We equip the fire brigades of tank farms and warehouse parks. Crews there now carry hoses and monitors too close to the fire, so we want a radio-controlled tracked firefighting robot with a water cannon.

1. We will take 60 a year, at a production cost of no more than 28,000 euros each.
2. The cannon delivers 40 L/s at 0.8 MPa at the nozzle, from level upward. The operator can choose a straight jet that carries at least 50 m or a wide protective fan.
3. Aiming covers 40 degrees to each side and 0 to 75 degrees of elevation.
4. Water comes through two 65 mm hoses at 12 bar. The inlets take our stock couplings, which have G2 1/2 female threads.
5. It drags the charged hoses, 1,200 N in all, over dry and wet concrete, and reaches 1.4 m/s.
6. It must not slide or tip from its own jet. The hoses don't count as an anchor.
7. Its wheels ride over loose rubble of 20 mm.
8. With the cannon ahead it passes 900 mm doors and parks in a bay 1,600 mm long.
9. Our trailer ramps allow 180 kg, without hoses.
10. One charge lasts an hour: 15 minutes dragging hose, the rest standing and spraying. Our chargers are for 48 V lithium iron phosphate systems and give 15 A.
11. Hull and electrics are sealed to IP65. The robot protects itself from radiant heat, also while the cannon is shut.
12. The operator stands up to 150 m away and sees the way ahead and the target. We supply the control console.
13. If the radio link fails, or someone presses a stop on the robot, it stands still and the water shuts off.
14. Brigade workshops change tracks and reach batteries and electrics with hand tools.

---

## The jet is the largest load

At 0.8 MPa water leaves at √(2 × 800,000 / 1,000) = 40 m/s, so 40 L/s pushes back with 40 × 40 = 1,600 N. The hoses add 1,200 N of drag. I expect the robot to weigh about 2,000 N.

A level barrel 542 mm above the ground turns 1,600 N into 870 N m. The weight acts about 260 mm ahead of the last suspension pivots and resists with some 520 N m. A full level jet would therefore tip the robot. It would also slide: wet concrete with a grip of 0.4 holds only 800 N.

Ballast or fold-out spades would cure this. Ballast goes against the 180 kg limit, and spades don't bite on concrete. I throttle the water instead. A motor valve in the feed measures the pressure behind it, and the controller sets the allowed recoil from elevation, pan and ground slope. The controller must reckon with 1,766 N, the weight of the 180 kg that the ramps allow: limits set for 2,000 N, as the model still has them, would cut such a robot's margin against sliding from 1.3 to 1.15. Level on wet ground that leaves 1,766 × 0.4 / 1.3 = 543 N, or 23 L/s.

## Low hull between two tracks

Wheels would be lighter, but they sink into rubble and catch on hoses. Rubber tracks with 725 mm on the ground also resist tipping. Two tracks 130 wide, each 35 from a hull of 490, give 820 overall, which leaves 80 in a 900 door.

The hull is 2 mm mild steel, laser cut, folded and welded. Aluminium 3 mm thick would save about 11 kg on 1.5 m² of skin. But welding softens it exactly where drive housings and cross tubes load the walls, and it costs more to weld tight. At 60 a year, and with this cost limit, sheet also beats castings or pressings, which need tooling. Decks, hoods, turret shell and track frames are aluminium, because they are screwed on.

## Pulling the hoses

Hose and rolling ask about 1,400 N. Each side has a 1.5 kW brushless motor on a 20:1 hollow-shaft gearbox: 4.8 × 20 × 0.9 = 86 N m. On the track's pitch radius of 102 mm the two pull 2 × 85 / 0.102 = 1,670 N. At 3,000 rpm the sixteen-tooth sprocket moves sixteen links of 40 each turn, so 2.5 turns a second give 1.6 m/s.

The gearbox doesn't carry the track. A 30 mm shaft in its own two bearings does, in a flanged housing on a 6 mm doubler. The sprocket is 7075, laser cut with stock and finished on the mill in one setting with its bore.

## Riding over rubble without losing aim

Fixed road wheels would be cheaper, but one stone would lift the hull and the jet with it. Twelve milled swing arms, coupled in pairs by a spring, let each wheel rise 26 mm. The coil alone gives 7 N/mm, and the hull would rear about five times as far under the jet. A polyurethane buffer inside it adds 27 N/mm and some damping, and saves separate dampers.

## Water through two moving joints

Hoses inside the turret would kink at this bore, so the water runs through rigid bends and two swivels. The barrel's axis crosses both the pan and the tilt axis, so the recoil puts no torque on either drive. The U-bend leans at 40 degrees from the level. Upright, it would raise the barrel by 36 mm and lengthen the tipping lever.

Spigot and trunnion are each sand cast in stainless steel in one with a bend, then turned. Welding finished seats to bends would distort them, and investment casting tools don't pay at 60 a year.

Each axis has a worm on a 50-tooth bronze wheel. The lead angle is 4 degrees, so it holds without a brake. Pan and tilt share worm, wheel and the worm's bearings, which saves cost. With a 14:1 gearmotor the pan has 40 N m. With 33:1 the tilt has 83 N m, against 11 kg × 9.81 × 0.23 m = 25 N m for cannon and water, plus seal friction.

## Jet and fan from one nozzle

Two exchangeable nozzles would send someone to the robot. Here water leaves through a 6.4 mm ring round a baffle: 1,340 mm² × 0.75 × 40 m/s = 40 L/s, as a fan of 110 degrees. An actuator slides a sleeve 30 mm forward, so that its bore reaches 36 mm past the lip and gathers the fan into a jet. A three-ribbed spider straightens the stream. Aluminium keeps the cannon light.

The two inlets stand 190 apart, which leaves 73 between the coupling heads for a glove and a spanner. A milled manifold joins them into 76.1 mm stainless tube. The narrowest bore, 62, sees 13 m/s. I estimate 3.5 bar of loss at full flow, and 4 are available.

## Heat, power and signals

The cannon is often shut while the robot drives in. A small solenoid valve ahead of the main valve therefore feeds two spray nozzles of 15 L/min, one at the nose and one at the tail.

Dragging takes 1,400 × 1.6 / (0.9 × 0.85) = 2.9 kW, or 0.73 kWh in 15 minutes. The 24 V loads take at most what their converter gives, 480 W / 0.9 = 0.53 kW, or 0.53 kWh in the hour. Two 25.6 V, 40 Ah packs in series hold 2.05 kWh. They stand on either side of the main valve.

Drivers and converters stand on an aluminium lid that takes their heat. Control and video have separate radios and whips. One camera looks out of the nose, and two in the turret's pods follow the pan, but not the elevation. The turret's cable rises through an arc slot with a slack loop. The nozzle's cable hangs outside in a loop that pays out with elevation.

The stop button breaks the traction contactor and the supply of both water valves. The motors' spring brakes close and both valves shut without supply. The controller does the same when the radio falls silent.

## Building and opening it

The hull is welded and painted first. Final drives, track frames and return rollers follow from outside. The front deck is built on the bench with swivels, gears and gooseneck, then lowered in. Valve and pipe go in next, and two grip couplings take up the tolerances between them.

Batteries, lid, hoods, turret shell and cannon come after that, and the tracks last. A screw behind each idler slackens the track, and a notch in the side plates admits the spanner. Hoods and lid lift off without touching the waterway.

## Check against the brief

1. Cost: not costed. Folded sheet, sand castings, the shared worm gear and bought drives serve it.
2. Flow: missed at low elevation. With the cannon straight ahead and limits set for 1,766 N, the full 40 L/s is allowed from 28 degrees on dry flat ground and from 50 on wet; a level jet gets 23 L/s on wet ground and 24 on dry, where tipping sets the limit. Pressure loss, throw and fan are to be tested. Level on wet ground, 40 L/s needs 1,600 × 1.3 / 0.4 = 5,200 N of weight, or 530 kg, and a fifth more at full pan. There 180 kg allow only 1,766 × 0.4 / (1.3 × 1.2) = 453 N, or 21 L/s. Question to the buyer: will this throttled flow do?
3. Aim: met, 45 degrees each way and 0 to 85. At the ends of the pan the pods clear the hood by 27.
4. Inlets: met, two G2 1/2 male threads.
5. Hose drag: to be tested on dry concrete, where an assumed grip of 0.7 holds just the 1,400 N, without margin; missed on wet, where the tracks grip only about 800 N. Wet asks 1,400 / 0.4 = 3,500 N of weight; at 180 kg even dry holds only 1,240 N. Question to the buyer: will shorter charged hoses do, which at 180 kg may drag 1,766 × 0.4 / 1.3 − 200 = 343 N on wet ground, with the jet's margin on grip? Speed: met, 1.6 m/s.
6. Sliding and tipping: to be tested. It rests on the assumed grip and on the valve control.
7. Rubble: met in travel, 26 mm upward at every wheel. How far the stiff springs still lift the hull is to be tested.
8. Size: met, 820 wide, and about 1,430 long with the barrel level and the sleeve forward.
9. Mass: missed, at about 207 kg. The steel hull and stainless waterway are my trade for strength and cost. Overloaded ramps can give way, so 27 kg must come off hull, waterway and running gear; where is still to be found. The jet limits must come down from 2,000 to 1,766 N of weight, and if the lighter robot's weight acts less than 260 mm ahead of the last pivots, the limit for tipping must come down further.
10. Endurance: met by calculation, 1.3 of 2.05 kWh. The 48 V system suits the chargers.
11. Sealing and heat: to be tested. The turret itself is open, and its units are sealed singly. The nozzle cable hangs outside in the heat and is a weak spot: it needs a heat-resistant sleeve, which isn't in the model yet.
12. Radio range: to be tested. The view ahead is provided. The pod cameras don't tilt, so whether a high target stays in view is to be tested too.
13. Stop: provided in the circuit; the reaction to lost radio is to be tested.
14. Service: met by the layout; changing a track is to be tried in a workshop.

## Too heavy for the ramps, too light for the jet

The model that follows still carries the 27 kg. The weight, the controller's limits, the costing, the nozzle cable's sleeve, the buyer's two answers and the open tests, first of all those of sliding, tipping and lost radio, hold up its release.

design.py (build123d, millimetres) builds the pieces and their assembly, and ends with product, the parts list, where each made piece names the folder of its shop programs. Its other words: bodies: what moves as one, the first standing still; joins: how the copies of a body hold; joints: a tree, each at 0 in the pose drawn; stops: copies that meet at the end of a range; couples: gears, screws, belts and cables; springs: their two ends; cables: drawn only; order: each copy with the way it comes from, and how far; show: about six seconds of the product at work; yearly: how many are made in a year; spec: the ratings, loads, sizes and flows of such a product; drives: what moves each axis; tools: tool points with their payload. Part 1 of 4:

FILE: design.py
"""Tracked firefighting robot with a water cannon. The nose points to -y; +x is the robot's left."""

from math import acos, atan2, cos, degrees, dist, hypot, pi, radians, sin, sqrt, tan

from build123d import *


# Running gear; pairs are (y, z)
TRACK_X, TRACK_W, TRACK_BAND, TRACK_TREAD = 345, 130, 12, 10
TRACK_LINKS, TRACK_PITCH, TREAD_BLOCKS = 73, 40, 5
TRACK_CORD = 5  # the cords' depth in the band
LUG_W, LUG_H, LUG_BASE, LUG_TOP, LUG_R = 42, 16, 24, 8, 3  # drive lugs
IDLER, SPROCKET = (-537.5, 240), (560, 265)  # the idler stands where the 2920 of the cords lie taut
DRUM_D, DRUM_HUB_D, DRUM_W, DRUM_BOSS = 194, 146, 30, 14  # the cords run on 204, the pitch circle of 16 teeth
DRUM_RECESS_D, RECESS, DRUM_HOLE_PCD = 70, 6, 104
DRUM_POCKET, ROAD_POCKET = (50, 136, 20), (27, 58, 22)  # inner and outer diameter, depth
SPROCKET_TEETH, SPROCKET_T, SPROCKET_HOLE_D = 16, 20, 26
GAP_ROOT_W, GAP_PITCH_W, GAP_R, TOOTH_R = 18, 26, 7.5, 2.5  # a gap's width at its root and on the cords' circle, its root radius, the teeth's tip radius
ROAD_D, ROAD_HUB_D, ROAD_W, ROAD_BOSS = 100, 66, 32, 17
ROAD_AXLE_D, ROAD_AXLE_L, ROAD_BORE_L = 15, 68, 28
ROAD_Z = TRACK_TREAD + TRACK_BAND + ROAD_D / 2
BOGIES, WHEEL_PITCH = (-272, 18, 308), 145
PIVOT_Y, PIVOT_Z, PIVOT_D, BUSH_D = 20, 115, 16, 20
ARM_T, ARM_RANGE = 25, (-3, 25)
ARM_WHEEL = (WHEEL_PITCH / 2 - PIVOT_Y, ROAD_Z - PIVOT_Z)
HORN_X, HORN_Y, SEAT_T = 43, 63, 4
STOP_R, STOP_ANGLE, STOP_D = 30, 20, 10
SPRING_D, SPRING_WIRE, SPRING_COILS, SPRING_FREE = 40, 4, 8, 126  # 7 N/mm, its ends ground
SPRING_L, SEAT_SPIGOT_L = 2 * (PIVOT_Y + HORN_X - SEAT_T), 8
BUFFER_D, BUFFER_L = 27, SPRING_L - 2 * SEAT_SPIGOT_L  # the cellular buffer in each spring, 106 long when free
PLATE_T, PLATE_GAP = 6, 29
CROSS_YS, CROSS_Z, CROSS_D, CROSS_WALL, TUBE_END_L = (-405, -127, 163, 410), 178, 28, 2.5, 12.5
CROSS_END_X = TRACK_X - PLATE_GAP / 2 - PLATE_T
SLIDER_L, SLIDER_BOLT_YS, SLIDER_SLOT = 223, (-390, -350), (118, 203, 11)
PUSH_ROD_D, PUSH_ROD_L, TENSION_NUT_Y, TENSION_NUT_D = 20, 150, -122, 24
SPANNER_YS, SPANNER_Z = (-102, -48), 218  # the side plates' notch at the tensioner's lock nut
ROLLER_YS, ROLLER_D, ROLLER_L, ROLLER_INSET = (-245, 326), 78, 100, 4
ROLLER_BORE, ROLLER_FLOAT = 25, 0.2
SHAFT_D, SHAFT_GEAR_D, SHAFT_SEAL_D = 30, 25, 40
SHAFT_XS = (112, 202, 272, 297, 392)  # inner end, bearing seat, collar, wheel seat, outer end
SEAL_LEAD = (36.5, 4.5)  # the cone on which the seal's lips ride up the collar: its small end and its length
SHAFT_KEY_XS, SHAFT_KEY = (156, 343), (8, 7, 80)  # DIN 6885 A
HOUSING_D, HOUSING_L, HOUSING_FLANGE_D, HOUSING_FLANGE_T = 104, 40, 142, 10
HOUSING_PCD, GEARBOX_PCD, GEARBOX_PILOT, DRIVE_BEARING_ZS = 124, 90, (75, 3), (-37, 11)
GEARBOX_R, TRACTION_MOTOR_W, RAIL_XS, RAIL_YS, RAIL_T = 60, 90, (150, 190), (372, 630), 3

# Bearings: bore, outside, width; their seats on shafts are k5, drawn nominal
B4202, B4206, B6002, B6006 = (15, 35, 14), (30, 62, 20), (15, 32, 9), (30, 55, 13)
B6202, B6206, B6915 = (15, 35, 11), (30, 62, 16), (75, 105, 16)
SEAT_GRIP, ROLLER_GRIP = 0.02, 0.2  # interference of an outer ring in aluminium and in acetal

# Hull
HULL_X, HULL_T, FLOOR_Z, NOSE_Y, STERN_Y = 245, 2, 158, -608, 640
INSIDE_X = HULL_X - HULL_T
NOSE_Z, NOSE_R, CHIN_R, BROW_Y = 275, 24, 52, -444
GLACIS_TOP_Z, TAIL_Y, TAIL_Z, STEP_Y = 404, 480, 378, -98
GLACIS = atan2(GLACIS_TOP_Z - NOSE_Z, BROW_Y - NOSE_Y)
FRAME_T, DECK_T, HATCH_X, DECK_X, WELD_GAP, RIB_W = 6, 6, 220, 243, 0.15, 18
FOAM_T, GASKET_T, GASKET_STOP_D, GASKET_HOLE_D = 3, 2, 11, 10.7  # foam gaskets, squeezed by a third down to their steel stops
RUBBER_T, RECESS_T = 2, 1.6  # the waterway's gaskets, squeezed by a fifth in their recesses
FRONT_FRAME, FRONT_HATCH, FRONT_DECK = (-426, -90), (-401, -123), (-440, -99)
REAR_FRAME, REAR_HATCH = (STEP_Y, TAIL_Y - HULL_T), (-69, 452)
DECK_Z = GLACIS_TOP_Z + GASKET_T + DECK_T
LID_Z = DECK_Z + FRAME_T
DECK_SCREWS = [(s * x, y) for s in (1, -1) for x, y in ((231, -415), (231, -313), (231, -212), (231, -111), (77, -415), (110, -111))]
LID_SCREWS = [(s * x, y) for s in (1, -1) for x, y in ((231, -81), (231, 56), (231, 192), (231, 329), (231, 466), (155, -81), (77, 466))]
LAMP_X, LAMP_Y, LAMP_Z, LAMP_D, LAMP_PCD = 147, -560, 356, 78, 67
LAMP_HOOD_W, LAMP_HOOD_Z, LAMP_HOOD_T, LAMP_PLATE_T = 92, 400, 1.5, 4
WINDOW_Z, WINDOW_D, WINDOW_BORE, GLASS_D, CAMERA_Y, CAMERA_SHELF_Z = 240, 40, 34, 38, -594, 205
GLASS_T, GLASS_SEAT_D = 3, GLASS_D + 0.3
CAMERA_SCREWS = [(-17, -525), (17, -525)]
TOW_X, TOW_Z, TOW_REACH, TOW_HOLE = 240, 320, 26, 22
BILGE_DRAINS, BILGE_HOLE, WEEP_WAY, WEEP_HOLE = [(0, -460), (0, 520)], 26, (0, -330), 10
STRAP_Y, STRAP_W, STRAP_T, STRAP_END_Z, STRAP_SCREW_ZS = 222, 16, 2, 235, (248, 365)
CLIP_Y, CLIP_END_Y, CLIP_Z, CLIP_SCREW_YS = -90, -160, 392, (-150, -115)
STRAP_SCREWS = [(STRAP_Y, z) for z in STRAP_SCREW_ZS] + [(y, CLIP_Z) for y in CLIP_SCREW_YS]
HOOD_X, HOOD_Z, HOOD_T, HOOD_FLANGE = 190, 540, 2, 20
HOOD_YS, TAIL_HOOD_YS = (50, 271), (273, 395, 455)  # the pods pass 27 from the front wall, clear of a finger
HOOD_FOOT_Z = LID_Z + GASKET_T
HOOD_SCREWS = [(s * 202, y) for s in (1, -1) for y in (70, 160, 251, 293, 435)]
MAST_Y, MAST_X, PANEL_XS = 322, 160, (-110, 0, 110)
BEACON_BASE_H, BEACON_PCD = 12, 56
BREATHER_Y, BREATHER_Z, BREATHER_D, BREATHER_PITCH = 355, 492, 32, 1.5  # in the tail hood's right wall

# Inside the hull and the hoods
BATTERY, BATTERY_X, BATTERY_Y, TRAY_T, POST_X, POST_D = (145, 210, 215), 145, 40, 2, 65, 14
TRAY_WINDOW, TRAY_WINDOW_R = (100, 170), 15
PAD_T, PAD_SQUEEZE, PAD_RIM, PAD_PLAY = 6, 2, 15, 1  # the foam pad under each battery
BATTERY_Z = FLOOR_Z + HULL_T + PAD_T - PAD_SQUEEZE
POLE_Y, POLE_H = 75, 8
BOARD, BOARD_Y, BOARD_T, STANDOFF_L = (150, 100), 182, 1.6, 16
BOARD_Z = LID_Z - DECK_T + STANDOFF_L
BOARD_HOLES = [(x, y) for x in (-70, 0, 70) for y in (-45, 45)]
SOCKETS = {"supply": (64, -8), "pan": (42, 0), "turret": (-42, 0), "left limit": (40, -34), "right limit": (-22, -34), "nose camera": (-40, -34), "video": (-60, -34),
           "radio": (60, -34), "CAN": (60, 34), "stop": (-24, 38), "coil": (-45, 38), "lamps": (20, -34), "beacon": (24, 38), "valve": (40, 43),
           "spray": (-66, 28), "charger": (-58, 38)}
DRIVER, CONVERTER, SMALL_CONVERTER, RADIO, CONTACTOR, FUSE = (90, 150, 36), (100, 54, 48), (80, 54, 30), (76, 44, 20), (76, 50, 60), (90, 30, 28)
DISTRIBUTOR, CHARGE_FUSE, JUNCTION, JUNCTION_AT, FOOT_T = (76, 50, 44), (60, 22, 20), (110, 44, 30), (-25, -100), 3
JUNCTION_SOCKETS = {"left pod": (33, -11), "top limit": (11, -11), "level limit": (-11, -11), "right pod": (-33, -11), "tilt": (30, 11), "nozzle": (0, 11), "trunk": (-30, 11)}
MODULES = [("Traction driver", DRIVER, (135, 191)), ("Traction driver", DRIVER, (-135, 191)), ("Converter 24 V", CONVERTER, (128, 86)),
           ("Converter 12 V", SMALL_CONVERTER, (-128, 86)), ("Radio modem", RADIO, (41, 258)), ("Video transmitter", RADIO, (-41, 258)),
           ("Contactor", CONTACTOR, (-45, 335)), ("Distribution block", DISTRIBUTOR, (-135, 352)), ("Charge fuse", CHARGE_FUSE, (115, 350))]
SIGNAL_WAY, MOTOR_WAY, LID_GROMMET_D = (35, 104), (150, 296), 44
LID_GROMMETS = [(s * x, y) for s in (1, -1) for x, y in (SIGNAL_WAY, MOTOR_WAY)]
BATTERY_SOCKETS, PANEL_HOLE = [(65, 315), (25, 315)], 22.3  # plus, minus

# Waterway
WORKING_BAR = 12  # at the inlets; at 40 L/s the waterway takes 3.5 of them, and the nozzle needs 8
PIPE_Z, PIPE_D, ELBOW_R, ELBOW_BORE, SWIVEL_BORE = 240, 75, 50, 65, 62
FEED_D, FEED_WALL = 76.1, 2  # DN65 tube
VALVE_Y, VALVE_L, VALVE_TOP, GRIP_L, GRIP_GAP = 98, 270, 122, 88, 6  # each grip coupling takes up 0 to 15 between the ends, and 5 degrees
FLANGE, FLANGE_T, FLANGE_RECESS_D = (110, 90), 8, 86
FLANGE_HOLES = [(x, y) for x in (-45, 45) for y in (-33, 33)]
INLET_X, INLET_PLATE, INLET_PLATE_T, STORZ_D = 95, (330, 160), 8, 117  # 73 between the couplings' heads, for a glove and a coupling spanner
MANIFOLD, MANIFOLD_RECESS_D = (284, 112, 60), 83
MANIFOLD_STEPS = [(214, 94, 36, 30), (214, 112, 43, 12)]  # width, height, length and corner of what stands between the gearboxes
CHAMBER_D, CHAMBERS = 66, [(2 * INLET_X, 11), (134, 38)]  # each one's length between centres, and its depth
MANIFOLD_SCREWS = [(x, s * y) for s in (1, -1) for x, y in ((0, 48), (-70, 48), (70, 48))]
EAR_SCREWS = [(x, y) for x in (-131, 131) for y in (-37, 37)]
INLET_SCREWS = [(x, y) for x in (-153, 0, 153) for y in (-69, 69)]
G_THREAD, G_PITCH = 75.18, 2.309  # G2 1/2, ISO 228
TAPPING_D, TAPPING_PITCH, TAPPING_L = 13.16, 1.337, 10  # G1/4, ISO 228
DRAIN_Z, SPRAY_TAP_X, SPRAY_VALVE_L, SPRAY_COIL_H, TEE_BRANCH, TEE_L = 214, 80, 44, 50, 20, 34
NOSE_SPRAY_Y, TAIL_SPRAY, SPRAY_PIPE_L, SPRAY_SOCKET_H, SPRAY_SOCKET_L = -580, (-170, 600), 175, 3, 16

# Cannon
TILT_Y, TILT_Z, ELEVATION, TILT_RANGE, PAN_RANGE = -265, 542, 26, (0, 85), 45
BEND_SLOPE = 40  # of the U-bend's plane
PAN_Y = TILT_Y + 2 * ELBOW_R * cos(radians(BEND_SLOPE))
RISER_Z = TILT_Z - 2 * ELBOW_R * sin(radians(BEND_SLOPE)) - ELBOW_R
MODULE, WHEEL_TEETH, WHEEL_W, WHEEL_BOSS, WORM_D, WORM_L, BACKLASH = 2, 50, 20, 10, 28, 44, 0.15
WHEEL_R, WORM_LEAD, WHEEL_KEY = MODULE * WHEEL_TEETH / 2, pi * MODULE, (6, 6, 20)  # DIN 6885 A
WORM_CENTRES = WHEEL_R + WORM_D / 2
WORM_SPAN, WORM_CORE_D, SET_SCREW_ZS, PLUG_D, PLUG_PITCH = 48, 21, (37.5, 44.5), 14, 1.5
CASE_HALF, CASE_CHEST, CASE_BORE, MOTOR_SCREW = 64, 48, 110, 18  # half a gear case's length along its worm, its width round the worm, its room for the wheel
PAN_WHEEL_Z, TILT_WHEEL_X = 340, 76
PAN_BEARING_ZS, PAN_HOUSING_D, PAN_FLANGE_D, PAN_FLANGE_T, PAN_PCD = (360, 392), 125, 168, 8, 144
PILLAR_D, PILLAR_ANGLES, PAN_SCREW_ANGLES, DECK_SEAL, CASE_SEAL = 16, (30, 150, 190, 350), (250, 290), (85, 105, 10), (75, 90, 7)
PAN_CASE_ZS, CASE_FLOOR_Z, GALLERY_Z, GALLERY_D = (298, 310, 368), 326, 313, 82  # foot, step and top of the pan gear case
SPIGOT_END_Z, PAN_SEAL_Z, SPIGOT_PILOT_D, LUGS, LUGS_T = 302, 307, 88, (68, 62, 128), 9  # the lugs for the turret's floor: width at the root and at the tips, span
FLOOR_SCREWS = [(x, y) for x in (-20, 20) for y in (-54, 54)]
SEAL_ROOT_D, SEAL_GROOVE_W = 70.2, 4  # for O-rings 70 x 3
LIMIT_R, GLAND_R, GLAND_ANGLE, TILT_LIMIT_R, PAN_SWITCH_Z, SWITCH_L = 185, 125, 240, 30, DECK_Z + 4.5, 28
CABLE_SLOT_W, LINER_T = 26, 2
HUB_X, HUB_R, HUB_PCD, HUB_SCREW_ANGLES = 45, 52, 88, (60, 120, 180, 240, 300)
TILT_SEAL_X, GUIDE_RING_X, TILT_BEARING_X, STUB_END_X, WINDOW_X = 35, -41.5, 60, 106, 8
TILT_CASE_XS, TILT_CASE_R, CAP_SEAL_X, CAP_END_X, CASE_SCREW = (49, 101, 111), 58, 52.5, 94.5, (54, -37)  # mouth, floor and back of the tilt gear case
CHEEK_T, CHEEK_SCREWS = 4, [(129, TILT_Y + y) for y in (-36, 0, 36)]
TURRET_X, TURRET_T, TURRET_SIDE_T, TURRET_FLOOR_T, SLOT_X, SLOT_END_Y = 142, 2, 3, 5, 48, -205
TURRET_FOOT_Z = 423
TURRET_FLOOR_Z = TURRET_FOOT_Z + TURRET_FLOOR_T
TURRET = [(-60, TURRET_FOOT_Z), (-60, 550), (-171, 634), (-256, 634), (-411, 493), (-411, TURRET_FOOT_Z)]
SHROUD_SCREW_X, SHROUD_SCREW_Z, NOZZLE_CABLE, NOZZLE_CABLE_HOLE = 107, 445, (118, 26), 16
SHROUD_PLAY, SHROUD_BUSH_HOLE, SHOULDER_L = 3, 10, 10  # between the shroud's back and the floor's rear flange
FLOOR_YS = (TURRET[-1][0] + TURRET_T, TURRET[0][0] - TURRET_T - SHROUD_PLAY)
HATCH, HATCH_COVER, HATCH_SCREWS = (200, 84), (236, 104), [(x, y) for x in (-109, 109) for y in (-40, 40)]  # in the shroud's back
POD_X, POD_Z, POD_Y, POD_L, POD_D, POD_WALL = 197, 477, -401, 268, 90, 2
POD_BOSS_YS, POD_BOSS_D, POD_PCD, POD_SCREW_Z = (-360, -180), 30, 62, 8

# Barrel and nozzle, along the barrel from the tilt axis
BARREL_D, BARREL_FLANGE_D, BARREL_FLANGE_T, BARREL_PILOT_D, BARREL_END = 85, 116, 10, 70, 228
BARREL_SCREWS = [(x, y) for x in (-35, 35) for y in (-38, 38)]
NOZZLE_START, NOZZLE_END, NOZZLE_THREAD, NOZZLE_PITCH, NOZZLE_D, NOZZLE_BORE = 195, 423, 80, 2, 100, 70
FLUTES, FLUTE_D, FLUTE_DEPTH, FLUTE_L = 12, 18, 3, 26  # the grip by which the nozzle is screwed on
NOZZLE_WAIST = (320, 65)  # start and length
SLEEVE_START, SLEEVE_END, SLEEVE_D, SLEEVE_LIP_D, SLEEVE_STROKE = 275, 440, 126, 140, 30
SPIDER_T, SPIDER_RIB, STEM_D, STEM_END, BAFFLE_L, WIPER_Z = 16, 4, 16, 411, 44, 402
SHIMS, SHIM_T = 2, 1  # under the baffle; each opens the ring gap by 0.8
BAFFLE_START = STEM_END + SHIMS * SHIM_T
BAFFLE_END = BAFFLE_START + BAFFLE_L
COLLAR_START, COLLAR_T, COLLAR_D, CLAMP_Y, ACTUATOR_Y, EYE_Z, EYE_H = 162, 16, 110, 61, -70, 284, 15

CLINCH = {4: (5.4, 7.9), 5: (6.4, 8.7)}  # shank and body of the self-clinching nuts
PITCH = {3: 0.5, 4: 0.7, 5: 0.8, 6: 1, 8: 1.25, 10: 1.5, 12: 1.75}
ON_BASE = (Align.CENTER, Align.CENTER, Align.MIN)
UNDER = (Align.CENTER, Align.CENTER, Align.MAX)


# ---------------------------------------------------------------- sketches and features that many pieces use

def polar(r, angle, x=0, y=0):
    return x + r * cos(radians(angle)), y + r * sin(radians(angle))


def outline(*corners, plane=Plane.XY):
    """A polygon; a corner's third number is its radius."""
    with BuildSketch(plane) as sketch:
        Polygon(*[c[:2] for c in corners], align=None)
        for c in corners:
            if c[2:]:
                fillet(sketch.vertices().sort_by_distance((*c[:2], 0))[0], c[2])
    return sketch.sketch


def half_section(*corners):
    """The section of a round piece about Z, from (diameter, z); a corner's third number is its chamfer."""
    plain, points = [Vector(c[0] / 2, c[1]) for c in corners], []
    for k, (here, c) in enumerate(zip(plain, corners)):
        sides = (plain[k - 1], plain[(k + 1) % len(plain)])
        points += [here + (side - here).normalized() * c[2] for side in sides] if c[2:] else [here]
    return outline(*[(p.X, p.Y) for p in points], plane=Plane.XZ)


def groove(d, root, start, width):
    """Four corners of a half section, for a groove in a face of diameter d."""
    return (d, start), (root, start), (root, start + width), (d, start + width)


def folded(corners, t, r, plane):
    """The section of a bent sheet that lies left of the line through the corners; r, or a corner's third number, is the inside radius."""
    points = [Vector(*c[:2]) for c in corners]
    ways = [(b - a).normalized() for a, b in zip(points, points[1:])]
    normals = [Vector(-w.Y, w.X) for w in ways]
    near, far = [corners[0]], [tuple(points[0] + normals[0] * t)[:2]]
    for k, c in enumerate(corners[1:-1]):
        inside, left = c[2] if c[2:] else r, ways[k].cross(ways[k + 1]).Z > 0
        mitre = points[k + 1] + (normals[k] + normals[k + 1]) * (t / (1 + normals[k].dot(normals[k + 1])))
        near.append((*c[:2], inside + t * left))
        far.append((mitre.X, mitre.Y, inside + t * (not left)))
    return outline(*near, corners[-1], tuple(points[-1] + normals[-1] * t)[:2], *far[::-1], plane=plane)


def wraps(circles):
    """For a band laid anticlockwise round circles (x, y, r): the angles at which it meets and leaves each. A negative r is a hollow."""
    leaves = [degrees(atan2(b[1] - a[1], b[0] - a[0]) - acos((a[2] - b[2]) / dist(a[:2], b[:2]))) for a, b in zip(circles, circles[1:] + circles[:1])]
    return [(meet, meet + ((leave - meet) % 360 if c[2] > 0 else -((meet - leave) % 360))) for c, meet, leave in zip(circles, leaves[-1:] + leaves, leaves)]


def wrapped(circles, out=0, plane=Plane.XY):
    """The face within that band, grown by out."""
    arcs = [[polar(r + out, a, x, y) for a in (meet, (meet + leave) / 2, leave)] for (x, y, r), (meet, leave) in zip(circles, wraps(circles))]
    with BuildSketch(plane) as sketch:
        with BuildLine():
            for arc, following in zip(arcs, arcs[1:] + arcs[:1]):
                ThreePointArc(*arc)
                Line(arc[2], following[0])
        make_face()
    return sketch.sketch


def slab(x, ys, r, z=0):
    """A rectangle with round corners at height z, from -x to x and between the two ys."""
    return outline((-x, ys[0], r), (x, ys[0], r), (x, ys[1], r), (-x, ys[1], r), plane=Plane.XY.offset(z))


def at(origin, z=(0, 0, 1), x=None):
    return Plane(origin, x_dir=x, z_dir=z).location


def through(d, *spots):
    with Locations(*spots):
        Hole(d / 2, STERN_Y - NOSE_Y)


def bored(d, depth, *spots):
    with Locations(*spots):
        Cylinder(d / 2, depth, align=UNDER, mode=Mode.SUBTRACT)


def tapped(d, depth, *spots):
    """A blind thread; its core hole runs three pitches further."""
    bored(d, depth, *spots)
    bored(d - PITCH[d], depth + 3 * PITCH[d], *spots)


def keyseat(key, depth, spot, angle=0):
    """A seat for a round-ended key in a shaft along Z, at that angle from +X and at spot = (radius, z)."""
    with BuildSketch(Plane((*polar(spot[0] - depth, angle), spot[1]), x_dir=(0, 0, 1), z_dir=(*polar(1, angle), 0))) as seat:
        SlotOverall(key[2], key[0])
    extrude(seat.sketch, depth + 1, mode=Mode.SUBTRACT)


def keyway(width, reach):
    Box(reach, width, 400, align=(Align.MIN, Align.CENTER, Align.CENTER), mode=Mode.SUBTRACT)


def rod(d, length, thread, depth):
    """A plain rod, tapped at both ends."""
    with BuildPart() as p:
        revolve(half_section((0, 0), (d, 0, 0.5), (d, length, 0.5), (0, length)), Axis.Z)
        tapped(thread, depth, (0, 0, length), at((0, 0, 0), (0, 0, -1)))
    return p.part


def ring(bore, d, length, edge=0):
    with BuildPart() as p:
        lead = (edge,) if edge else ()
        revolve(half_section((bore, 0, *lead), (d, 0, *lead), (d, length, *lead), (bore, length, *lead)), Axis.Z)
    return p.part


# ---------------------------------------------------------------- hull

BELLY = [(FRONT_FRAME[0], GLACIS_TOP_Z), (BROW_Y, GLACIS_TOP_Z, HULL_T), (NOSE_Y, NOSE_Z, NOSE_R), (NOSE_Y, FLOOR_Z, CHIN_R), (STERN_Y, FLOOR_Z)]
STERN_FACE = Plane((0, STERN_Y, PIPE_Z), x_dir=(-1, 0, 0), z_dir=(0, 1, 0))
MANIFOLD_Y = STERN_Y + GASKET_T - MANIFOLD[2]
TRACK_WHEELS = [(*SPROCKET, DRUM_D / 2), (*IDLER, DRUM_D / 2), (BOGIES[0] - WHEEL_PITCH / 2, ROAD_Z, ROAD_D / 2), (BOGIES[-1] + WHEEL_PITCH / 2, ROAD_Z, ROAD_D / 2)]
TRACK_SLOPE = atan2(SPROCKET[1] - IDLER[1], SPROCKET[0] - IDLER[0])
ROLLERS = [(y, IDLER[1] + (y - IDLER[0]) * tan(TRACK_SLOPE) + (DRUM_D - ROLLER_D) / 2 / cos(TRACK_SLOPE)) for y in ROLLER_YS]
HOUSING_SCREWS = [polar(HOUSING_PCD / 2, a) for a in range(0, 360, 60)]
GEARBOX_SCREWS = [polar(GEARBOX_PCD / 2, a) for a in range(45, 360, 90)]
PAN_SWITCHES = [polar(LIMIT_R, 270 + a, 0, PAN_Y) for a in (PAN_RANGE, -PAN_RANGE)]
DECK_GLAND = polar(GLAND_R, GLAND_ANGLE, 0, PAN_Y)
LAMP_SCREWS = [polar(LAMP_PCD / 2, a) for a in (90, 210, 330)]


def glacis_z(y):
    return NOSE_Z + (y - NOSE_Y) * tan(GLACIS)


def on_glacis(y):
    return Plane((0, y, glacis_z(y)), x_dir=(1, 0, 0), z_dir=(0, -sin(GLACIS), cos(GLACIS)))


def make_belly():
    """Floor, rolled nose and glacis in one sheet."""
    with BuildPart() as p:
        extrude(folded(BELLY, HULL_T, HULL_T, Plane.YZ), INSIDE_X, both=True)
        bored(WINDOW_D, HULL_T, at((0, NOSE_Y, WINDOW_Z), (0, -1, 0)))
        bored(BILGE_HOLE, HULL_T, *[(x, y, FLOOR_Z + HULL_T) for x, y in BILGE_DRAINS])
        bored(WEEP_HOLE, HULL_T, (*WEEP_WAY, FLOOR_Z + HULL_T))
        bored(PANEL_HOLE, HULL_T, on_glacis(NOSE_SPRAY_Y).location)
        with BuildSketch(on_glacis(-515)):
            with Locations((LAMP_X, 0), (-LAMP_X, 0)):
                RectangleRounded(64, 80, 10)  # open behind the lamps
        extrude(amount=-HULL_T, mode=Mode.SUBTRACT)
    return p.part


def make_hull_side():
    with BuildPart() as p:
        extrude(outline((BROW_Y, GLACIS_TOP_Z, 2 * HULL_T), (NOSE_Y, NOSE_Z, NOSE_R + HULL_T), (NOSE_Y, FLOOR_Z, CHIN_R + HULL_T), (STERN_Y, FLOOR_Z),
                        (STERN_Y, TAIL_Z, 2 * HULL_T), (TAIL_Y, TAIL_Z, HULL_T), (TAIL_Y, GLACIS_TOP_Z + FRAME_T), (STEP_Y, GLACIS_TOP_Z + FRAME_T),
                        (STEP_Y, GLACIS_TOP_Z)), HULL_T)
        through(CROSS_D + 0.3, *[(y, CROSS_Z) for y in CROSS_YS])
        through(HOUSING_D + 0.4, SPROCKET)
        through(6.6, *[(SPROCKET[0] + y, SPROCKET[1] + z) for y, z in HOUSING_SCREWS])
        through(16.2, *ROLLERS)
        through(CLINCH[5][0], *STRAP_SCREWS)
    return p.part


def make_stern():
    with BuildPart() as p:
        extrude(folded([(STERN_Y, FLOOR_Z + HULL_T), (STERN_Y, TAIL_Z), (TAIL_Y, TAIL_Z), (TAIL_Y, GLACIS_TOP_Z + FRAME_T)], HULL_T, HULL_T, Plane.YZ), INSIDE_X, both=True)
        with BuildSketch(STERN_FACE):
            RectangleRounded(MANIFOLD[0] + 2, MANIFOLD[1] + 2, 12)
            with Locations(*INLET_SCREWS):
                Circle(3.3)
        extrude(amount=-HULL_T, mode=Mode.SUBTRACT)
        bored(PANEL_HOLE, HULL_T, (*TAIL_SPRAY, TAIL_Z))
    return p.part


def make_stern_doubler():
    with BuildPart() as p:
        with BuildSketch():
            RectangleRounded(*INLET_PLATE, 12)
            RectangleRounded(MANIFOLD[0] + 2, MANIFOLD[1] + 2, 12, mode=Mode.SUBTRACT)
        extrude(amount=FRAME_T)
        through(6, *INLET_SCREWS)
    return p.part


def make_drive_doubler():
    """It leads the track's pull from the drive housing into floor, stern and tail."""
    front, back = -HOUSING_FLANGE_D / 2 - 3, STERN_Y - HULL_T - WELD_GAP - SPROCKET[0]
    low, high = FLOOR_Z + HULL_T + WELD_GAP - SPROCKET[1], TAIL_Z - HULL_T - WELD_GAP - SPROCKET[1]
    with BuildPart() as p:
        extrude(outline((front, -40, 20), (-35, low), (back, low, 4), (back, high, 4), (-35, high), (front, 40, 20)), FRAME_T)
        through(HOUSING_D + 0.4, (0, 0))
        through(6, *HOUSING_SCREWS)
    return p.part


def make_wall_rib():
    """It backs the wall behind a roller stub, from the floor to the frame."""
    high = GLACIS_TOP_Z - FRAME_T - FLOOR_Z - HULL_T - 2 * WELD_GAP
    with BuildPart() as p:
        extrude(outline((0, 0), (RIB_W, 0, 1), (RIB_W, high, 1), (0, high)), FRAME_T / 2, both=True)
    return p.part


def make_motor_rail():
    """A traction gearmotor is set down on two of them, against their stops, until its drive housing is pushed in. The arches let bilge water by."""
    (front, back), floor, step = RAIL_YS, FLOOR_Z + HULL_T, SPROCKET[0] - 76
    motor, gearbox, stop = SPROCKET[1] - TRACTION_MOTOR_W / 2 - 0.5, SPROCKET[1] - GEARBOX_R - 0.5, SPROCKET[0] + GEARBOX_R + 2.5
    arches = [corner for start, end, z in ((front + 16, 466, 198), (486, back - 18, 188)) for corner in ((start, floor), (start, z, 12), (end, z, 12), (end, floor))]
    with BuildPart() as p:
        extrude(outline((front, floor), *arches, (back - 6, floor), (back, floor + 30), (back, 236, 2), (stop, 236, 2), (stop, gearbox, 3), (step + 4, gearbox, 3), (step, motor, 3), (front, motor, 8)), RAIL_T / 2, both=True)
    return p.part


def make_tow_eye():
    """It stands on the stern in line with a drive doubler. A robot without power is dragged out by the two; slings for lifting go round the outer cross tubes."""
    with BuildPart() as p:
        extrude(outline((0, -45), (TOW_REACH + 23, -12, 16), (TOW_REACH + 23, 12, 16), (0, 45)), FRAME_T / 2, both=True)
        through(TOW_HOLE, (TOW_REACH - 2, 0))
    return p.part


def hatch_frame(x, ys, hatch, t, screws, hole, r):
    with BuildPart() as p:
        extrude(slab(x, ys, r), t)
        extrude(slab(HATCH_X, hatch, 12), t, mode=Mode.SUBTRACT)
        through(hole, *screws)
    return p.part


def make_front_frame():
    return hatch_frame(INSIDE_X, FRONT_FRAME, FRONT_HATCH, FRAME_T, DECK_SCREWS, 6, 1)


def make_rear_frame():
    return hatch_frame(INSIDE_X, REAR_FRAME, REAR_HATCH, FRAME_T, LID_SCREWS, 6, 1)


def make_deck_gasket():
    return hatch_frame(DECK_X, FRONT_DECK, FRONT_HATCH, FOAM_T, DECK_SCREWS, GASKET_HOLE_D, 3)


def make_lid_gasket():
    return hatch_frame(DECK_X, (STEP_Y, TAIL_Y), REAR_HATCH, FOAM_T, LID_SCREWS, GASKET_HOLE_D, 3)


def make_gasket_stop():
    """It sticks in a foam gasket's hole, so that the screw clamps through steel."""
    return ring(6.6, GASKET_STOP_D, GASKET_T)


def make_cross_tube():
    return ring(CROSS_D - 2 * CROSS_WALL, CROSS_D, 2 * (CROSS_END_X - TUBE_END_L))


def make_tube_end():
    spigot = CROSS_D - 2 * CROSS_WALL - 0.2
    with BuildPart() as p:
        revolve(half_section((12, -12), (spigot, -12, 1), (spigot, 0), (CROSS_D, 0), (CROSS_D, TUBE_END_L, 0.5), (12, TUBE_END_L)), Axis.Z)
    return p.part


def make_roller_stub():
    """The bearings' inner rings stand still, so they slide on; it ends 1 inside the outer one, and the cap clamps them."""
    shoulder, slip = TRACK_X - ROLLER_L / 2 - HULL_X, B6002[0] - 0.03
    end = shoulder + ROLLER_L - ROLLER_INSET - 1
    with BuildPart() as p:
        revolve(half_section((0, -HULL_T), (16, -HULL_T, 0.5), (16, 0), (25, 0), (25, shoulder - 8, 1), (20, shoulder - 8), (20, shoulder), (slip, shoulder),
                             (slip, end, 1), (0, end)), Axis.Z)
        tapped(10, 21, (0, 0, end))
    return p.part


def make_lamp_hood():
    x, t = LAMP_HOOD_W / 2, LAMP_HOOD_T
    back = NOSE_Y + (LAMP_HOOD_Z - 2 * t - NOSE_Z) / tan(GLACIS)
    with BuildPart() as p:
        extrude(folded([(x, NOSE_Z), (x, LAMP_HOOD_Z), (-x, LAMP_HOOD_Z), (-x, NOSE_Z)], t, t, Plane.XZ), -LAMP_Y)
        extrude(outline((LAMP_Y, glacis_z(LAMP_Y)), (back, glacis_z(back)), (back, LAMP_HOOD_Z + 1), (LAMP_Y, LAMP_HOOD_Z + 1), plane=Plane.YZ), x + 1, both=True, mode=Mode.INTERSECT)
    return p.part


def make_lamp_plate():
    x, low, high = LAMP_HOOD_W / 2 - LAMP_HOOD_T, glacis_z(LAMP_Y + LAMP_PLATE_T) - LAMP_Z, LAMP_HOOD_Z - LAMP_HOOD_T - LAMP_Z
    with BuildPart() as p:
        extrude(outline((-x, low), (x, low), (x, high, LAMP_HOOD_T), (-x, high, LAMP_HOOD_T)), -LAMP_PLATE_T)
        through(53, (0, 0))
        through(4, *LAMP_SCREWS)
    return p.part


def make_window_bezel():
    with BuildPart() as p:
        revolve(half_section((WINDOW_BORE, -3), (WINDOW_D - 0.2, -3, 0.5), (WINDOW_D - 0.2, 0), (45, 0), (45, GLASS_T, 1), (GLASS_SEAT_D, GLASS_T), (GLASS_SEAT_D, 0), (WINDOW_BORE, 0)), Axis.Z)
    return p.part


def make_camera_bracket():
    floor = FLOOR_Z + HULL_T
    with BuildPart() as p:
        extrude(folded([(40, floor), (40, CAMERA_SHELF_Z), (-40, CAMERA_SHELF_Z), (-40, floor)], HULL_T, HULL_T, Plane.XZ.offset(505)), 43)
        through(CLINCH[4][0], *CAMERA_SCREWS)
    return p.part


def make_battery_tray():
    x, y = BATTERY_X + BATTERY[0] / 2 + TRAY_T + 0.5, BATTERY[1] / 2 + TRAY_T + 0.5
    with BuildPart() as p:
        for lip, other, plane in ((y, x, Plane.YZ), (x, y, Plane.XZ)):
            extrude(folded([(-lip, 22), (-lip, 0), (lip, 0), (lip, 22)], TRAY_T, TRAY_T, plane), other - 10, both=True)
        with BuildSketch():
            with GridLocations(BATTERY_X, 0, 3, 1):
                RectangleRounded(*TRAY_WINDOW, TRAY_WINDOW_R)
        extrude(amount=TRAY_T, mode=Mode.SUBTRACT)
        through(POST_D + 0.2, (POST_X, 0), (-POST_X, 0))
    return p.part


def make_battery_pad():
    """Self-adhesive foam, stuck to the floor in a window of the tray. Squeezed by a third, it keeps its battery tight under the clamp, whatever height the case has come out."""
    size = [side - 2 * PAD_PLAY for side in TRAY_WINDOW]
    with BuildPart() as p:
        with BuildSketch():
            RectangleRounded(*size, TRAY_WINDOW_R)
            RectangleRounded(*[side - 2 * PAD_RIM for side in size], 5, mode=Mode.SUBTRACT)
        extrude(amount=PAD_T)
    return p.part


def make_battery_post():
    top = BATTERY[2] + PAD_T - PAD_SQUEEZE
    with BuildPart() as p:
        revolve(half_section((0, 0), (POST_D, 0), (POST_D, top, 0.5), (0, top)), Axis.Z)
        tapped(8, 16, (0, 0, top))
    return p.part


def make_battery_clamp():
    with BuildPart() as p:
        extrude(folded([(-24, 20), (-24, 0), (24, 0), (24, 20)], TRAY_T, TRAY_T, Plane.YZ), HATCH_X - 10, both=True)
        through(9, (POST_X, 0), (-POST_X, 0))
        through(CLINCH[4][0], *module_holes(FUSE))
    return p.part


def make_front_deck():
    """Its origin is on the hull's middle; the pan bearing stands in it."""
    with BuildPart() as p:
        extrude(slab(DECK_X, FRONT_DECK, 3), -DECK_T)
        through(6.6, *DECK_SCREWS)
        through(PAN_HOUSING_D + 0.3, (0, PAN_Y))
        through(9, *[polar(PAN_PCD / 2, a, 0, PAN_Y) for a in PILLAR_ANGLES + PAN_SCREW_ANGLES])
        through(12, *PAN_SWITCHES)
        through(16, DECK_GLAND)
    return p.part


def module_holes(size):
    x, y = size[0] / 2 - 5, size[1] / 2 - 8
    return [(i * x, j * y) for i in (1, -1) for j in (1, -1)] if size[1] > 100 else [(x, 0), (-x, 0)]


MODULE_SCREWS = [(x + i, y + j) for _, size, (x, y) in MODULES for i, j in module_holes(size)]
JUNCTION_SCREWS = [(JUNCTION_AT[0] + x, JUNCTION_AT[1] + y) for x, y in module_holes(JUNCTION)]


def make_rear_lid():
    """It carries the electrics and takes their heat."""
    with BuildPart() as p:
        extrude(slab(DECK_X, (STEP_Y, TAIL_Y), 3), -DECK_T)
        through(6.6, *LID_SCREWS)
        through(5, *HOOD_SCREWS)
        through(4, *MODULE_SCREWS)
        through(4.2, *[(x, BOARD_Y + y) for x, y in BOARD_HOLES])
        through(LID_GROMMET_D, *LID_GROMMETS)
        through(PANEL_HOLE, *BATTERY_SOCKETS)
    return p.part


def lid_hook(end_z):
    """The section of a strap that lies on the hull's side and hooks over the lid."""
    return folded([(-9, LID_Z), (0, LID_Z), (0, end_z)], STRAP_T, STRAP_T, Plane.XZ)


def make_lid_strap():
    with BuildPart() as p:
        extrude(lid_hook(STRAP_END_Z), STRAP_W / 2, both=True)
        through(5.5, *[at((0, 0, z), (1, 0, 0)) for z in STRAP_SCREW_ZS])
    return p.part


def make_left_lid_clip():
    low, high, front, back = CLIP_Z - STRAP_W / 2, CLIP_Z + STRAP_W / 2, CLIP_Y - 7, CLIP_Y + 3
    with BuildPart() as p:
        extrude(lid_hook(low - 1), 200, both=True)
        extrude(outline((CLIP_END_Y, low, 4), (back, low, 4), (back, LID_Z + 5), (front, LID_Z + 5), (front, high, 3), (CLIP_END_Y, high, 4), plane=Plane.YZ), 20, both=True, mode=Mode.INTERSECT)
        through(5.5, *[at((0, y, CLIP_Z), (1, 0, 0)) for y in CLIP_SCREW_YS])
    return p.part


def make_right_lid_clip():
    with BuildPart() as p:
        add(make_left_lid_clip())
        mirror(about=Plane.YZ, mode=Mode.REPLACE)
    return p.part


HOOD_BEND = 3
HOOD_TOE, SEAM_TOE = 2.5, 6  # how far the cross walls and the seam's gasket follow the flanges outward
BEACON_SCREWS = [polar(BEACON_PCD / 2, a) for a in (90, 210, 330)]
HOOD_RAKE = atan2(TAIL_HOOD_YS[2] - TAIL_HOOD_YS[1], HOOD_Z - HOOD_FOOT_Z - 2 * (HOOD_T + HOOD_BEND))
PANEL_H = (HOOD_Z - HOOD_T - HOOD_FOOT_Z) / cos(HOOD_RAKE) - HOOD_T * tan(HOOD_RAKE)
BREATHER = at((-HOOD_X, BREATHER_Y, BREATHER_Z), (-1, 0, 0))
PANEL = at((0, TAIL_HOOD_YS[1] - HOOD_BEND * tan(HOOD_RAKE), HOOD_Z - HOOD_T), (0, cos(HOOD_RAKE), sin(HOOD_RAKE)), (-1, 0, 0)) * Pos(0, -PANEL_H / 2)


def hood_section(y):
    x, top, edge = HOOD_X - HOOD_T, HOOD_Z - HOOD_T, HOOD_X + HOOD_FLANGE
    return folded([(-edge, HOOD_FOOT_Z), (-x, HOOD_FOOT_Z), (-x, top), (x, top), (x, HOOD_FOOT_Z), (edge, HOOD_FOOT_Z)], HOOD_T, HOOD_BEND, Plane.XZ.offset(-y))


def make_hood():
    with BuildPart() as p:
        extrude(hood_section(HOOD_YS[1]), HOOD_YS[1] - HOOD_YS[0])
        through(5.5, *HOOD_SCREWS)
    return p.part


def make_tail_hood():
    (front, ridge, back), bend = TAIL_HOOD_YS, HOOD_T + HOOD_BEND
    with BuildPart() as p:
        extrude(hood_section(back), back - front)
        extrude(outline((ridge, HOOD_Z + 1), (ridge, HOOD_Z - bend), (back, HOOD_FOOT_Z + bend), (back, HOOD_Z + 1), plane=Plane.YZ), HULL_X, both=True, mode=Mode.SUBTRACT)
        through(5.5, *HOOD_SCREWS)
        through(12.3, *[(x, MAST_Y) for x in (-MAST_X, 0, MAST_X)])
        through(4.5, *[(x, MAST_Y + y) for x, y in BEACON_SCREWS])
        bored(BREATHER_D + 0.3, HOOD_T, BREATHER)
    return p.part


def hood_end_outline(high=HOOD_Z - HOOD_T - HOOD_FOOT_Z, ease=0):
    """A cross wall of a hood. Its toes fill the room under the flanges' bends; the weld runs round their tips and is dressed flush with the flange."""
    x, low, top = HOOD_X - HOOD_T, HOOD_T + HOOD_BEND - ease, HOOD_BEND + ease
    side = [(x + HOOD_FLANGE, -HOOD_T), (x + HOOD_FLANGE, 0), (x, 0, low), (x, high, top)]
    with BuildSketch() as sketch:
        add(outline(*side, *[(-u, *rest) for u, *rest in side[::-1]]))
        Rectangle(2 * (x + HOOD_TOE), high, align=(Align.CENTER, Align.MIN), mode=Mode.INTERSECT)
    return sketch.sketch


def make_hood_end():
    with BuildPart() as p:
        extrude(hood_end_outline(), HOOD_T)
    return p.part


def hood_frame(section, t):
    """An arch, open below, so that a hood comes down over the wiring."""
    with BuildPart() as p:
        extrude(section, t)
        extrude(slab(HOOD_X - 14, (-20, HOOD_Z - HOOD_FOOT_Z - 14), 10), t, mode=Mode.SUBTRACT)
    return p.part


def make_hood_frame():  # one on each hood where the two meet
    return hood_frame(hood_end_outline(), HOOD_T)


def make_seam_gasket():
    """It lies between the frames and between the hoods' own edges, out past the flanges' bends, and stands on the hood gasket."""
    side = [(HOOD_X + SEAM_TOE, 0), (HOOD_X + SEAM_TOE, HOOD_T), (HOOD_X, HOOD_T, HOOD_BEND), (HOOD_X, HOOD_Z - HOOD_FOOT_Z, HOOD_T + HOOD_BEND)]
    return hood_frame(outline(*side, *[(-x, *rest) for x, *rest in side[::-1]]), FOAM_T)


def make_tail_panel():
    with BuildPart() as p:
        extrude(Pos(Y=-PANEL_H / 2) * hood_end_outline(PANEL_H, 0.5), -HOOD_T)
        through(PANEL_HOLE, *[(x, 0) for x in PANEL_XS])
    return p.part


def make_hood_gasket():
    with BuildPart() as p:
        extrude(slab(HOOD_X + HOOD_FLANGE + 1, (HOOD_YS[0] - 3, TAIL_HOOD_YS[2] + 4), 3), FOAM_T)
        extrude(slab(HOOD_X - 5, (HOOD_YS[0] + 7, TAIL_HOOD_YS[2] - 7), 3), FOAM_T, mode=Mode.SUBTRACT)
        through(GASKET_HOLE_D, *HOOD_SCREWS)
    return p.part


# ---------------------------------------------------------------- running gear

STOP = polar(STOP_R, STOP_ANGLE)
LIGHTENING = [polar(DRUM_HOLE_PCD / 2, a) for a in range(30, 360, 60)]
SHAFT_KEYWAY = (SHAFT_KEY[0], SHAFT_D / 2 + 3.3)


def make_side_plate():
    """Two of them carry the arms and the idler of one side between them."""
    ear, notch = SPANNER_YS
    top = [(430, 240, 12), (notch + 18, 240, 10), (notch, SPANNER_Z, 8), (ear, SPANNER_Z, 6), (ear, 260, 8), (ear - 38, 260, 10), (ear - 56, 224, 10), (-316, 224, 10), (-334, 258, 10), (-445, 258, 10), (-445, 215, 12)]
    lobe = [(-95, 158, 10), (-62, 116, 15), (-32, 96, 15), (32, 96, 15), (62, 116, 15), (95, 158, 10)]
    with BuildPart() as p:
        extrude(outline(*top, (-430, 158, 12), *[(c + y, z, r) for c in BOGIES for y, z, r in lobe], (430, 158, 12)), PLATE_T / 2, both=True)
        with BuildSketch():
            with Locations(*[(c, PIVOT_Z + HORN_Y - 3) for c in BOGIES]):
                RectangleRounded(138, 58, 12)
        extrude(amount=PLATE_T, both=True, mode=Mode.SUBTRACT)
        through(10.3, *[(c + s * PIVOT_Y, PIVOT_Z) for c in BOGIES for s in (1, -1)], *[(y, IDLER[1]) for y in SLIDER_BOLT_YS])
        through(8.3, *[(c + s * (PIVOT_Y + STOP[0]), PIVOT_Z + STOP[1]) for c in BOGIES for s in (1, -1)])
        through(13, *[(y, CROSS_Z) for y in CROSS_YS])
        through(16.3, (TENSION_NUT_Y, IDLER[1]))
    return p.part


def make_plate_spacer():
    return ring(13, 25, PLATE_GAP, 0.5)


def bearing_seat(bearing, t, shoulder, clip_d, clip_w, spot):
    """A seat through a plate of thickness t, the bearing in its middle between a shoulder and a DIN 472 circlip."""
    d, w = bearing[1], bearing[2] / 2
    section = half_section((0, -t / 2), (shoulder, -t / 2), (shoulder, -w), (d, -w), *groove(d, clip_d, w, clip_w), (d, t / 2 - 0.5), (d + 1, t / 2), (0, t / 2))
    revolve(Pos(*spot) * section, Axis((*spot, 0), (0, 0, 1)), mode=Mode.SUBTRACT)


def stop_slot():
    with BuildSketch() as slot:
        SlotArc(Edge.make_circle(STOP_R, start_angle=STOP_ANGLE - ARM_RANGE[1] + 0.4, end_angle=STOP_ANGLE - ARM_RANGE[0] - 0.4), STOP_D + 0.4)
    return slot.sketch

def make_swing_arm():
    """A bell crank about its origin: the wheel below, the spring's horn above."""
    with BuildPart() as p:
        extrude(wrapped([(0, 0, 16), (*ARM_WHEEL, 24), (HORN_X + 10, HORN_Y + 15, 4), (HORN_X + 4, HORN_Y + 15, 4), (HORN_X - 10, HORN_Y - 21, -10)]), ARM_T / 2, both=True)
        through(BUSH_D, (0, 0))
        bearing_seat(B4202, ARM_T, 30, 37, 1.6, ARM_WHEEL)
        extrude(stop_slot(), ARM_T, both=True, mode=Mode.SUBTRACT)
        bored(8, 9, at((HORN_X, HORN_Y, 0), (-1, 0, 0)))
    return p.part


def make_pivot_bush():
    return ring(PIVOT_D, BUSH_D + 0.05, PLATE_GAP - 0.4, 0.4)


def make_pivot_sleeve():
    return ring(10.2, PIVOT_D - 0.08, PLATE_GAP, 0.4)


def trunnion_pin(d, end_d):
    """A pin that the two side plates shut in."""
    z, end = PLATE_GAP / 2, PLATE_GAP / 2 + PLATE_T - 0.5
    return half_section((0, -end), (end_d, -end, 0.5), (end_d, -z), (d, -z), (d, z), (end_d, z), (end_d, end, 0.5), (0, end))


def make_stop_pin():
    with BuildPart() as p:
        revolve(trunnion_pin(STOP_D, 8), Axis.Z)
    return p.part


def make_tension_nut():
    with BuildPart() as p:
        revolve(trunnion_pin(TENSION_NUT_D, 16), Axis.Z)
        through(12, at((0, 0, 0), (1, 0, 0)))
    return p.part


def make_spring_seat():
    spigot = SPRING_D - 2 * SPRING_WIRE - 1
    with BuildPart() as p:
        revolve(half_section((0, -8), (8.1, -8, 0.5), (8.1, 0), (SPRING_D, 0), (SPRING_D, SEAT_T), (spigot, SEAT_T), (spigot, SEAT_T + SEAT_SPIGOT_L, 1.5), (0, SEAT_T + SEAT_SPIGOT_L)), Axis.Z)
    return p.part


def make_spring():
    return ring(SPRING_D - 2 * SPRING_WIRE, SPRING_D, SPRING_L)


def ring_pocket(pocket, z):
    inner, outer, depth = pocket
    with BuildSketch(Plane.XY.offset(z)) as sketch:
        Circle(outer / 2)
        Circle(inner / 2, mode=Mode.SUBTRACT)
    extrude(sketch.sketch, depth, mode=Mode.SUBTRACT)


def make_road_hub():
    """Its boss bears on the bearing's inner ring at z = 0."""
    face = ROAD_BOSS + ROAD_W
    with BuildPart() as p:
        revolve(half_section((ROAD_AXLE_D, 0, 0.5), (21, 0), (21, ROAD_BOSS), (ROAD_HUB_D, ROAD_BOSS), (ROAD_HUB_D, face), (28, face, 1), (28, face - RECESS),
                             (9, face - RECESS), (9, ROAD_BORE_L), (ROAD_AXLE_D, ROAD_BORE_L)), Axis.Z)
        ring_pocket(ROAD_POCKET, ROAD_BOSS)
    return p.part


def tyre(bore, d, start, width):
    with BuildPart() as p:
        revolve(outline((bore / 2, start), (d / 2, start, 3), (d / 2, start + width, 3), (bore / 2, start + width), plane=Plane.XZ), Axis.Z)
    return p.part


def make_road_tyre():
    return tyre(ROAD_HUB_D, ROAD_D, ROAD_BOSS, ROAD_W)


def make_drum_tyre():
    return tyre(DRUM_HUB_D, DRUM_D, DRUM_BOSS, DRUM_W)


def make_road_axle():
    z, seat, d, slip = ROAD_AXLE_L / 2, B4202[2] / 2, ROAD_AXLE_D, ROAD_AXLE_D - 0.06
    with BuildPart() as p:
        revolve(half_section((0, -z), (slip, -z, 0.5), (slip, -seat), (d, -seat), (d, seat), (slip, seat), (slip, z, 0.5), (0, z)), Axis.Z)
        tapped(8, 17, (0, 0, z), at((0, 0, -z), (0, 0, -1)))
    return p.part


def make_drum_hub():
    """One of the twin wheels of an idler or a sprocket."""
    face = DRUM_BOSS + DRUM_W
    with BuildPart() as p:
        revolve(half_section((SHAFT_D, 0, 0.5), (40, 0), (40, DRUM_BOSS), (DRUM_HUB_D, DRUM_BOSS), (DRUM_HUB_D, face), (DRUM_RECESS_D, face, 1), (DRUM_RECESS_D, face - RECESS),
                             (SHAFT_D, face - RECESS, 0.5)), Axis.Z)
        ring_pocket(DRUM_POCKET, DRUM_BOSS)
        through(8, *LIGHTENING)
        keyway(*SHAFT_KEYWAY)
    return p.part


DRUM_CLAMP = B4206[2] / 2 + DRUM_BOSS + DRUM_W - RECESS  # from the track's middle to the floor of a hub's recess


def make_idler_axle():
    z, seat, slip = DRUM_CLAMP, B4206[2] / 2, SHAFT_D - 0.06
    with BuildPart() as p:
        revolve(half_section((0, -z - 5), (40, -z - 5, 1), (40, -z), (SHAFT_D, -z), (SHAFT_D, seat), (slip, seat), (slip, z - 1, 1), (0, z - 1)), Axis.Z)
        tapped(10, 20, (0, 0, z - 1))
    return p.part


CAP_D, CAP_RIM, CAP_H = 130, 2, 11


def make_idler_cap():
    """A dome over the outer hub, which it clamps by its boss."""
    boss, rim, crown = 30, RECESS + 0.3, RECESS + CAP_H
    with BuildPart() as p:
        with BuildSketch(Plane.XZ):
            with BuildLine():
                Polyline((15, crown), (11.2, crown), (5.5, crown - 5.7), (5.5, 0), (boss, 0), (boss, rim), (CAP_D / 2, rim), (CAP_D / 2, rim + CAP_RIM))
                RadiusArc((CAP_D / 2, rim + CAP_RIM), (15, crown), -230)
            make_face()
        revolve(axis=Axis.Z)
    return p.part


def make_idler_slider():
    end = SLIDER_L - 5
    with BuildPart() as p:
        extrude(wrapped([(0, 0, 42), (62, -38, -20), (end, -13, 5), (end, 13, 5), (62, 38, -20)]), PLATE_GAP / 2, both=True)
        bearing_seat(B4206, PLATE_GAP, 54, 65, 2.15, (0, 0))
        with BuildSketch():
            SlotCenterPoint(((SLIDER_SLOT[0] + SLIDER_SLOT[1]) / 2, 0), (SLIDER_SLOT[1], 0), SLIDER_SLOT[2])
        extrude(amount=PLATE_GAP, both=True, mode=Mode.SUBTRACT)
        bored(12, 10, at((SLIDER_L, 0, 0), (1, 0, 0)))
    return p.part


def make_push_rod():
    """Its spigot stands in the slider; the tension screw pushes in its cup."""
    with BuildPart() as p:
        revolve(half_section((0, -9), (11.8, -9, 0.5), (11.8, 0), (PUSH_ROD_D, 0), (PUSH_ROD_D, PUSH_ROD_L, 0.5), (12.5, PUSH_ROD_L), (12.5, PUSH_ROD_L - 10), (0, PUSH_ROD_L - 10)), Axis.Z)
    return p.part


ROLLER_SPACER_L = ROLLER_L - ROLLER_INSET - 2 * B6002[2]


def make_return_roller():
    d, seat, far = ROLLER_D, B6002[1] - ROLLER_GRIP, B6002[2] + ROLLER_SPACER_L - ROLLER_FLOAT
    with BuildPart() as p:
        revolve(half_section((seat, 0, 0.5), (d, 0, 1), *groove(d, d - 2 * LUG_H - 4, (ROLLER_L - LUG_W) / 2 - 3, LUG_W + 6), (d, ROLLER_L, 1), (seat, ROLLER_L, 0.5), (seat, far), (ROLLER_BORE, far),
                             (ROLLER_BORE, B6002[2]), (seat, B6002[2])), Axis.Z)
    return p.part


def make_roller_spacer():
    """It carries the cap's clamp from one inner ring to the other. The roller's bore keeps it in line until the stub is in."""
    bore, d, end = B6002[0] + 0.5, ROLLER_BORE - 1, ROLLER_SPACER_L
    with BuildPart() as p:
        revolve(half_section((bore, 0, 0.5), (20, 0), (20, 2), (d, 2, 0.5), (d, end - 2, 0.5), (20, end - 2), (20, end), (bore, end, 0.5)), Axis.Z)
    return p.part


def make_roller_cap():
    """It stands still on the stub's end and keeps dirt from the bearing."""
    with BuildPart() as p:
        revolve(half_section((10.5, -ROLLER_INSET), (20, -ROLLER_INSET), (20, 1), (ROLLER_D - 4, 1), (ROLLER_D - 4, 4, 1), (10.5, 4)), Axis.Z)
    return p.part


def make_sprocket():
    """Each gap is what a lug sweeps as it rolls in and out, and 0.5 more; a tooth drives by its rounded tip, near the lug's foot."""
    tip, root, cords = DRUM_D / 2 - 0.2, DRUM_D / 2 - LUG_H - 0.5, DRUM_D / 2 + TRACK_CORD
    with BuildPart() as p:
        gap = outline((root, -GAP_ROOT_W / 2, GAP_R), (cords, -GAP_PITCH_W / 2), (cords, GAP_PITCH_W / 2), (root, GAP_ROOT_W / 2, GAP_R))
        with BuildSketch() as teeth:
            Circle(tip)
            with PolarLocations(0, SPROCKET_TEETH):
                add(gap, mode=Mode.SUBTRACT)
            fillet(teeth.vertices().filter_by(lambda v: Vector(v).length > tip - 0.01), TOOTH_R)
        extrude(amount=SPROCKET_T / 2, both=True)
        through(SHAFT_D, (0, 0))
        through(SPROCKET_HOLE_D, *LIGHTENING)
        keyway(*SHAFT_KEYWAY)
    return p.part


def make_drive_housing():
    """Its flange is bedded in sealant on the hull's wall; its pilot centres the gearbox."""
    z, d, (inner, outer), (pilot, pilot_l) = HOUSING_L, B6206[1] - SEAT_GRIP, DRIVE_BEARING_ZS, GEARBOX_PILOT
    with BuildPart() as p:
        revolve(half_section((d, -z - pilot_l, 1), (pilot - 0.05, -z - pilot_l, 1), (pilot - 0.05, -z), (HOUSING_D, -z, 1), (HOUSING_D, 0), (HOUSING_FLANGE_D, 0), (HOUSING_FLANGE_D, HOUSING_FLANGE_T, 1),
                             (74, HOUSING_FLANGE_T), (74, z, 1), (d, z, 1), (d, outer), (55, outer), (55, inner + B6206[2]), (d, inner + B6206[2])), Axis.Z)
        through(6.6, *HOUSING_SCREWS)
        through(8.4, *GEARBOX_SCREWS)
    return p.part


def make_drive_shaft():  # from quenched and tempered bar
    (start, seat, collar, wheels, end), slip = SHAFT_XS, SHAFT_D - 0.04
    with BuildPart() as p:
        revolve(half_section((0, start), (SHAFT_GEAR_D - 0.04, start, 1), (SHAFT_GEAR_D - 0.04, seat), (SHAFT_D, seat, 0.5), *groove(SHAFT_D, 28.6, HULL_X + DRIVE_BEARING_ZS[0] - 1.6, 1.6),
                             (SHAFT_D, collar), (SEAL_LEAD[0], collar), (SHAFT_SEAL_D, collar + SEAL_LEAD[1]), (SHAFT_SEAL_D, wheels, 1), (slip, wheels), (slip, end, 1), (0, end)), Axis.Z)
        keyseat(SHAFT_KEY, 4, (SHAFT_GEAR_D / 2, SHAFT_KEY_XS[0]))
        keyseat(SHAFT_KEY, 4, (SHAFT_D / 2, SHAFT_KEY_XS[1]))
        tapped(10, 23, (0, 0, end))
    return p.part


def make_end_washer():
    return ring(11, 50, 5, 0.5)


def track_stations(shift):
    """A place at each link of the track on the band's inner face, +x pointing outward; link 0 lies behind the sprocket's axis."""
    runs, angles = [], wraps(TRACK_WHEELS)
    for (y, z, r), (meet, leave), (y2, z2, r2) in zip(TRACK_WHEELS, angles, TRACK_WHEELS[1:] + TRACK_WHEELS[:1]):
        runs.append((radians(leave - meet) * (r + TRACK_CORD), y, z, r, meet, True))
        runs.append((dist(polar(r, leave, y, z), polar(r2, leave, y2, z2)), y, z, r, leave, False))
    length, stations = TRACK_LINKS * TRACK_PITCH, []
    for k in range(TRACK_LINKS):
        s = (radians(-angles[0][0] % 360) * (DRUM_D / 2 + TRACK_CORD) + (k + shift) * TRACK_PITCH) % length
        for run, y, z, r, angle, curved in runs:
            if 0 <= s < run:
                stations.append(Pos(y, z) * Rot(Z=angle + curved * degrees(s / (r + TRACK_CORD))) * Pos(r, 0 if curved else s))
            s -= run
    return stations
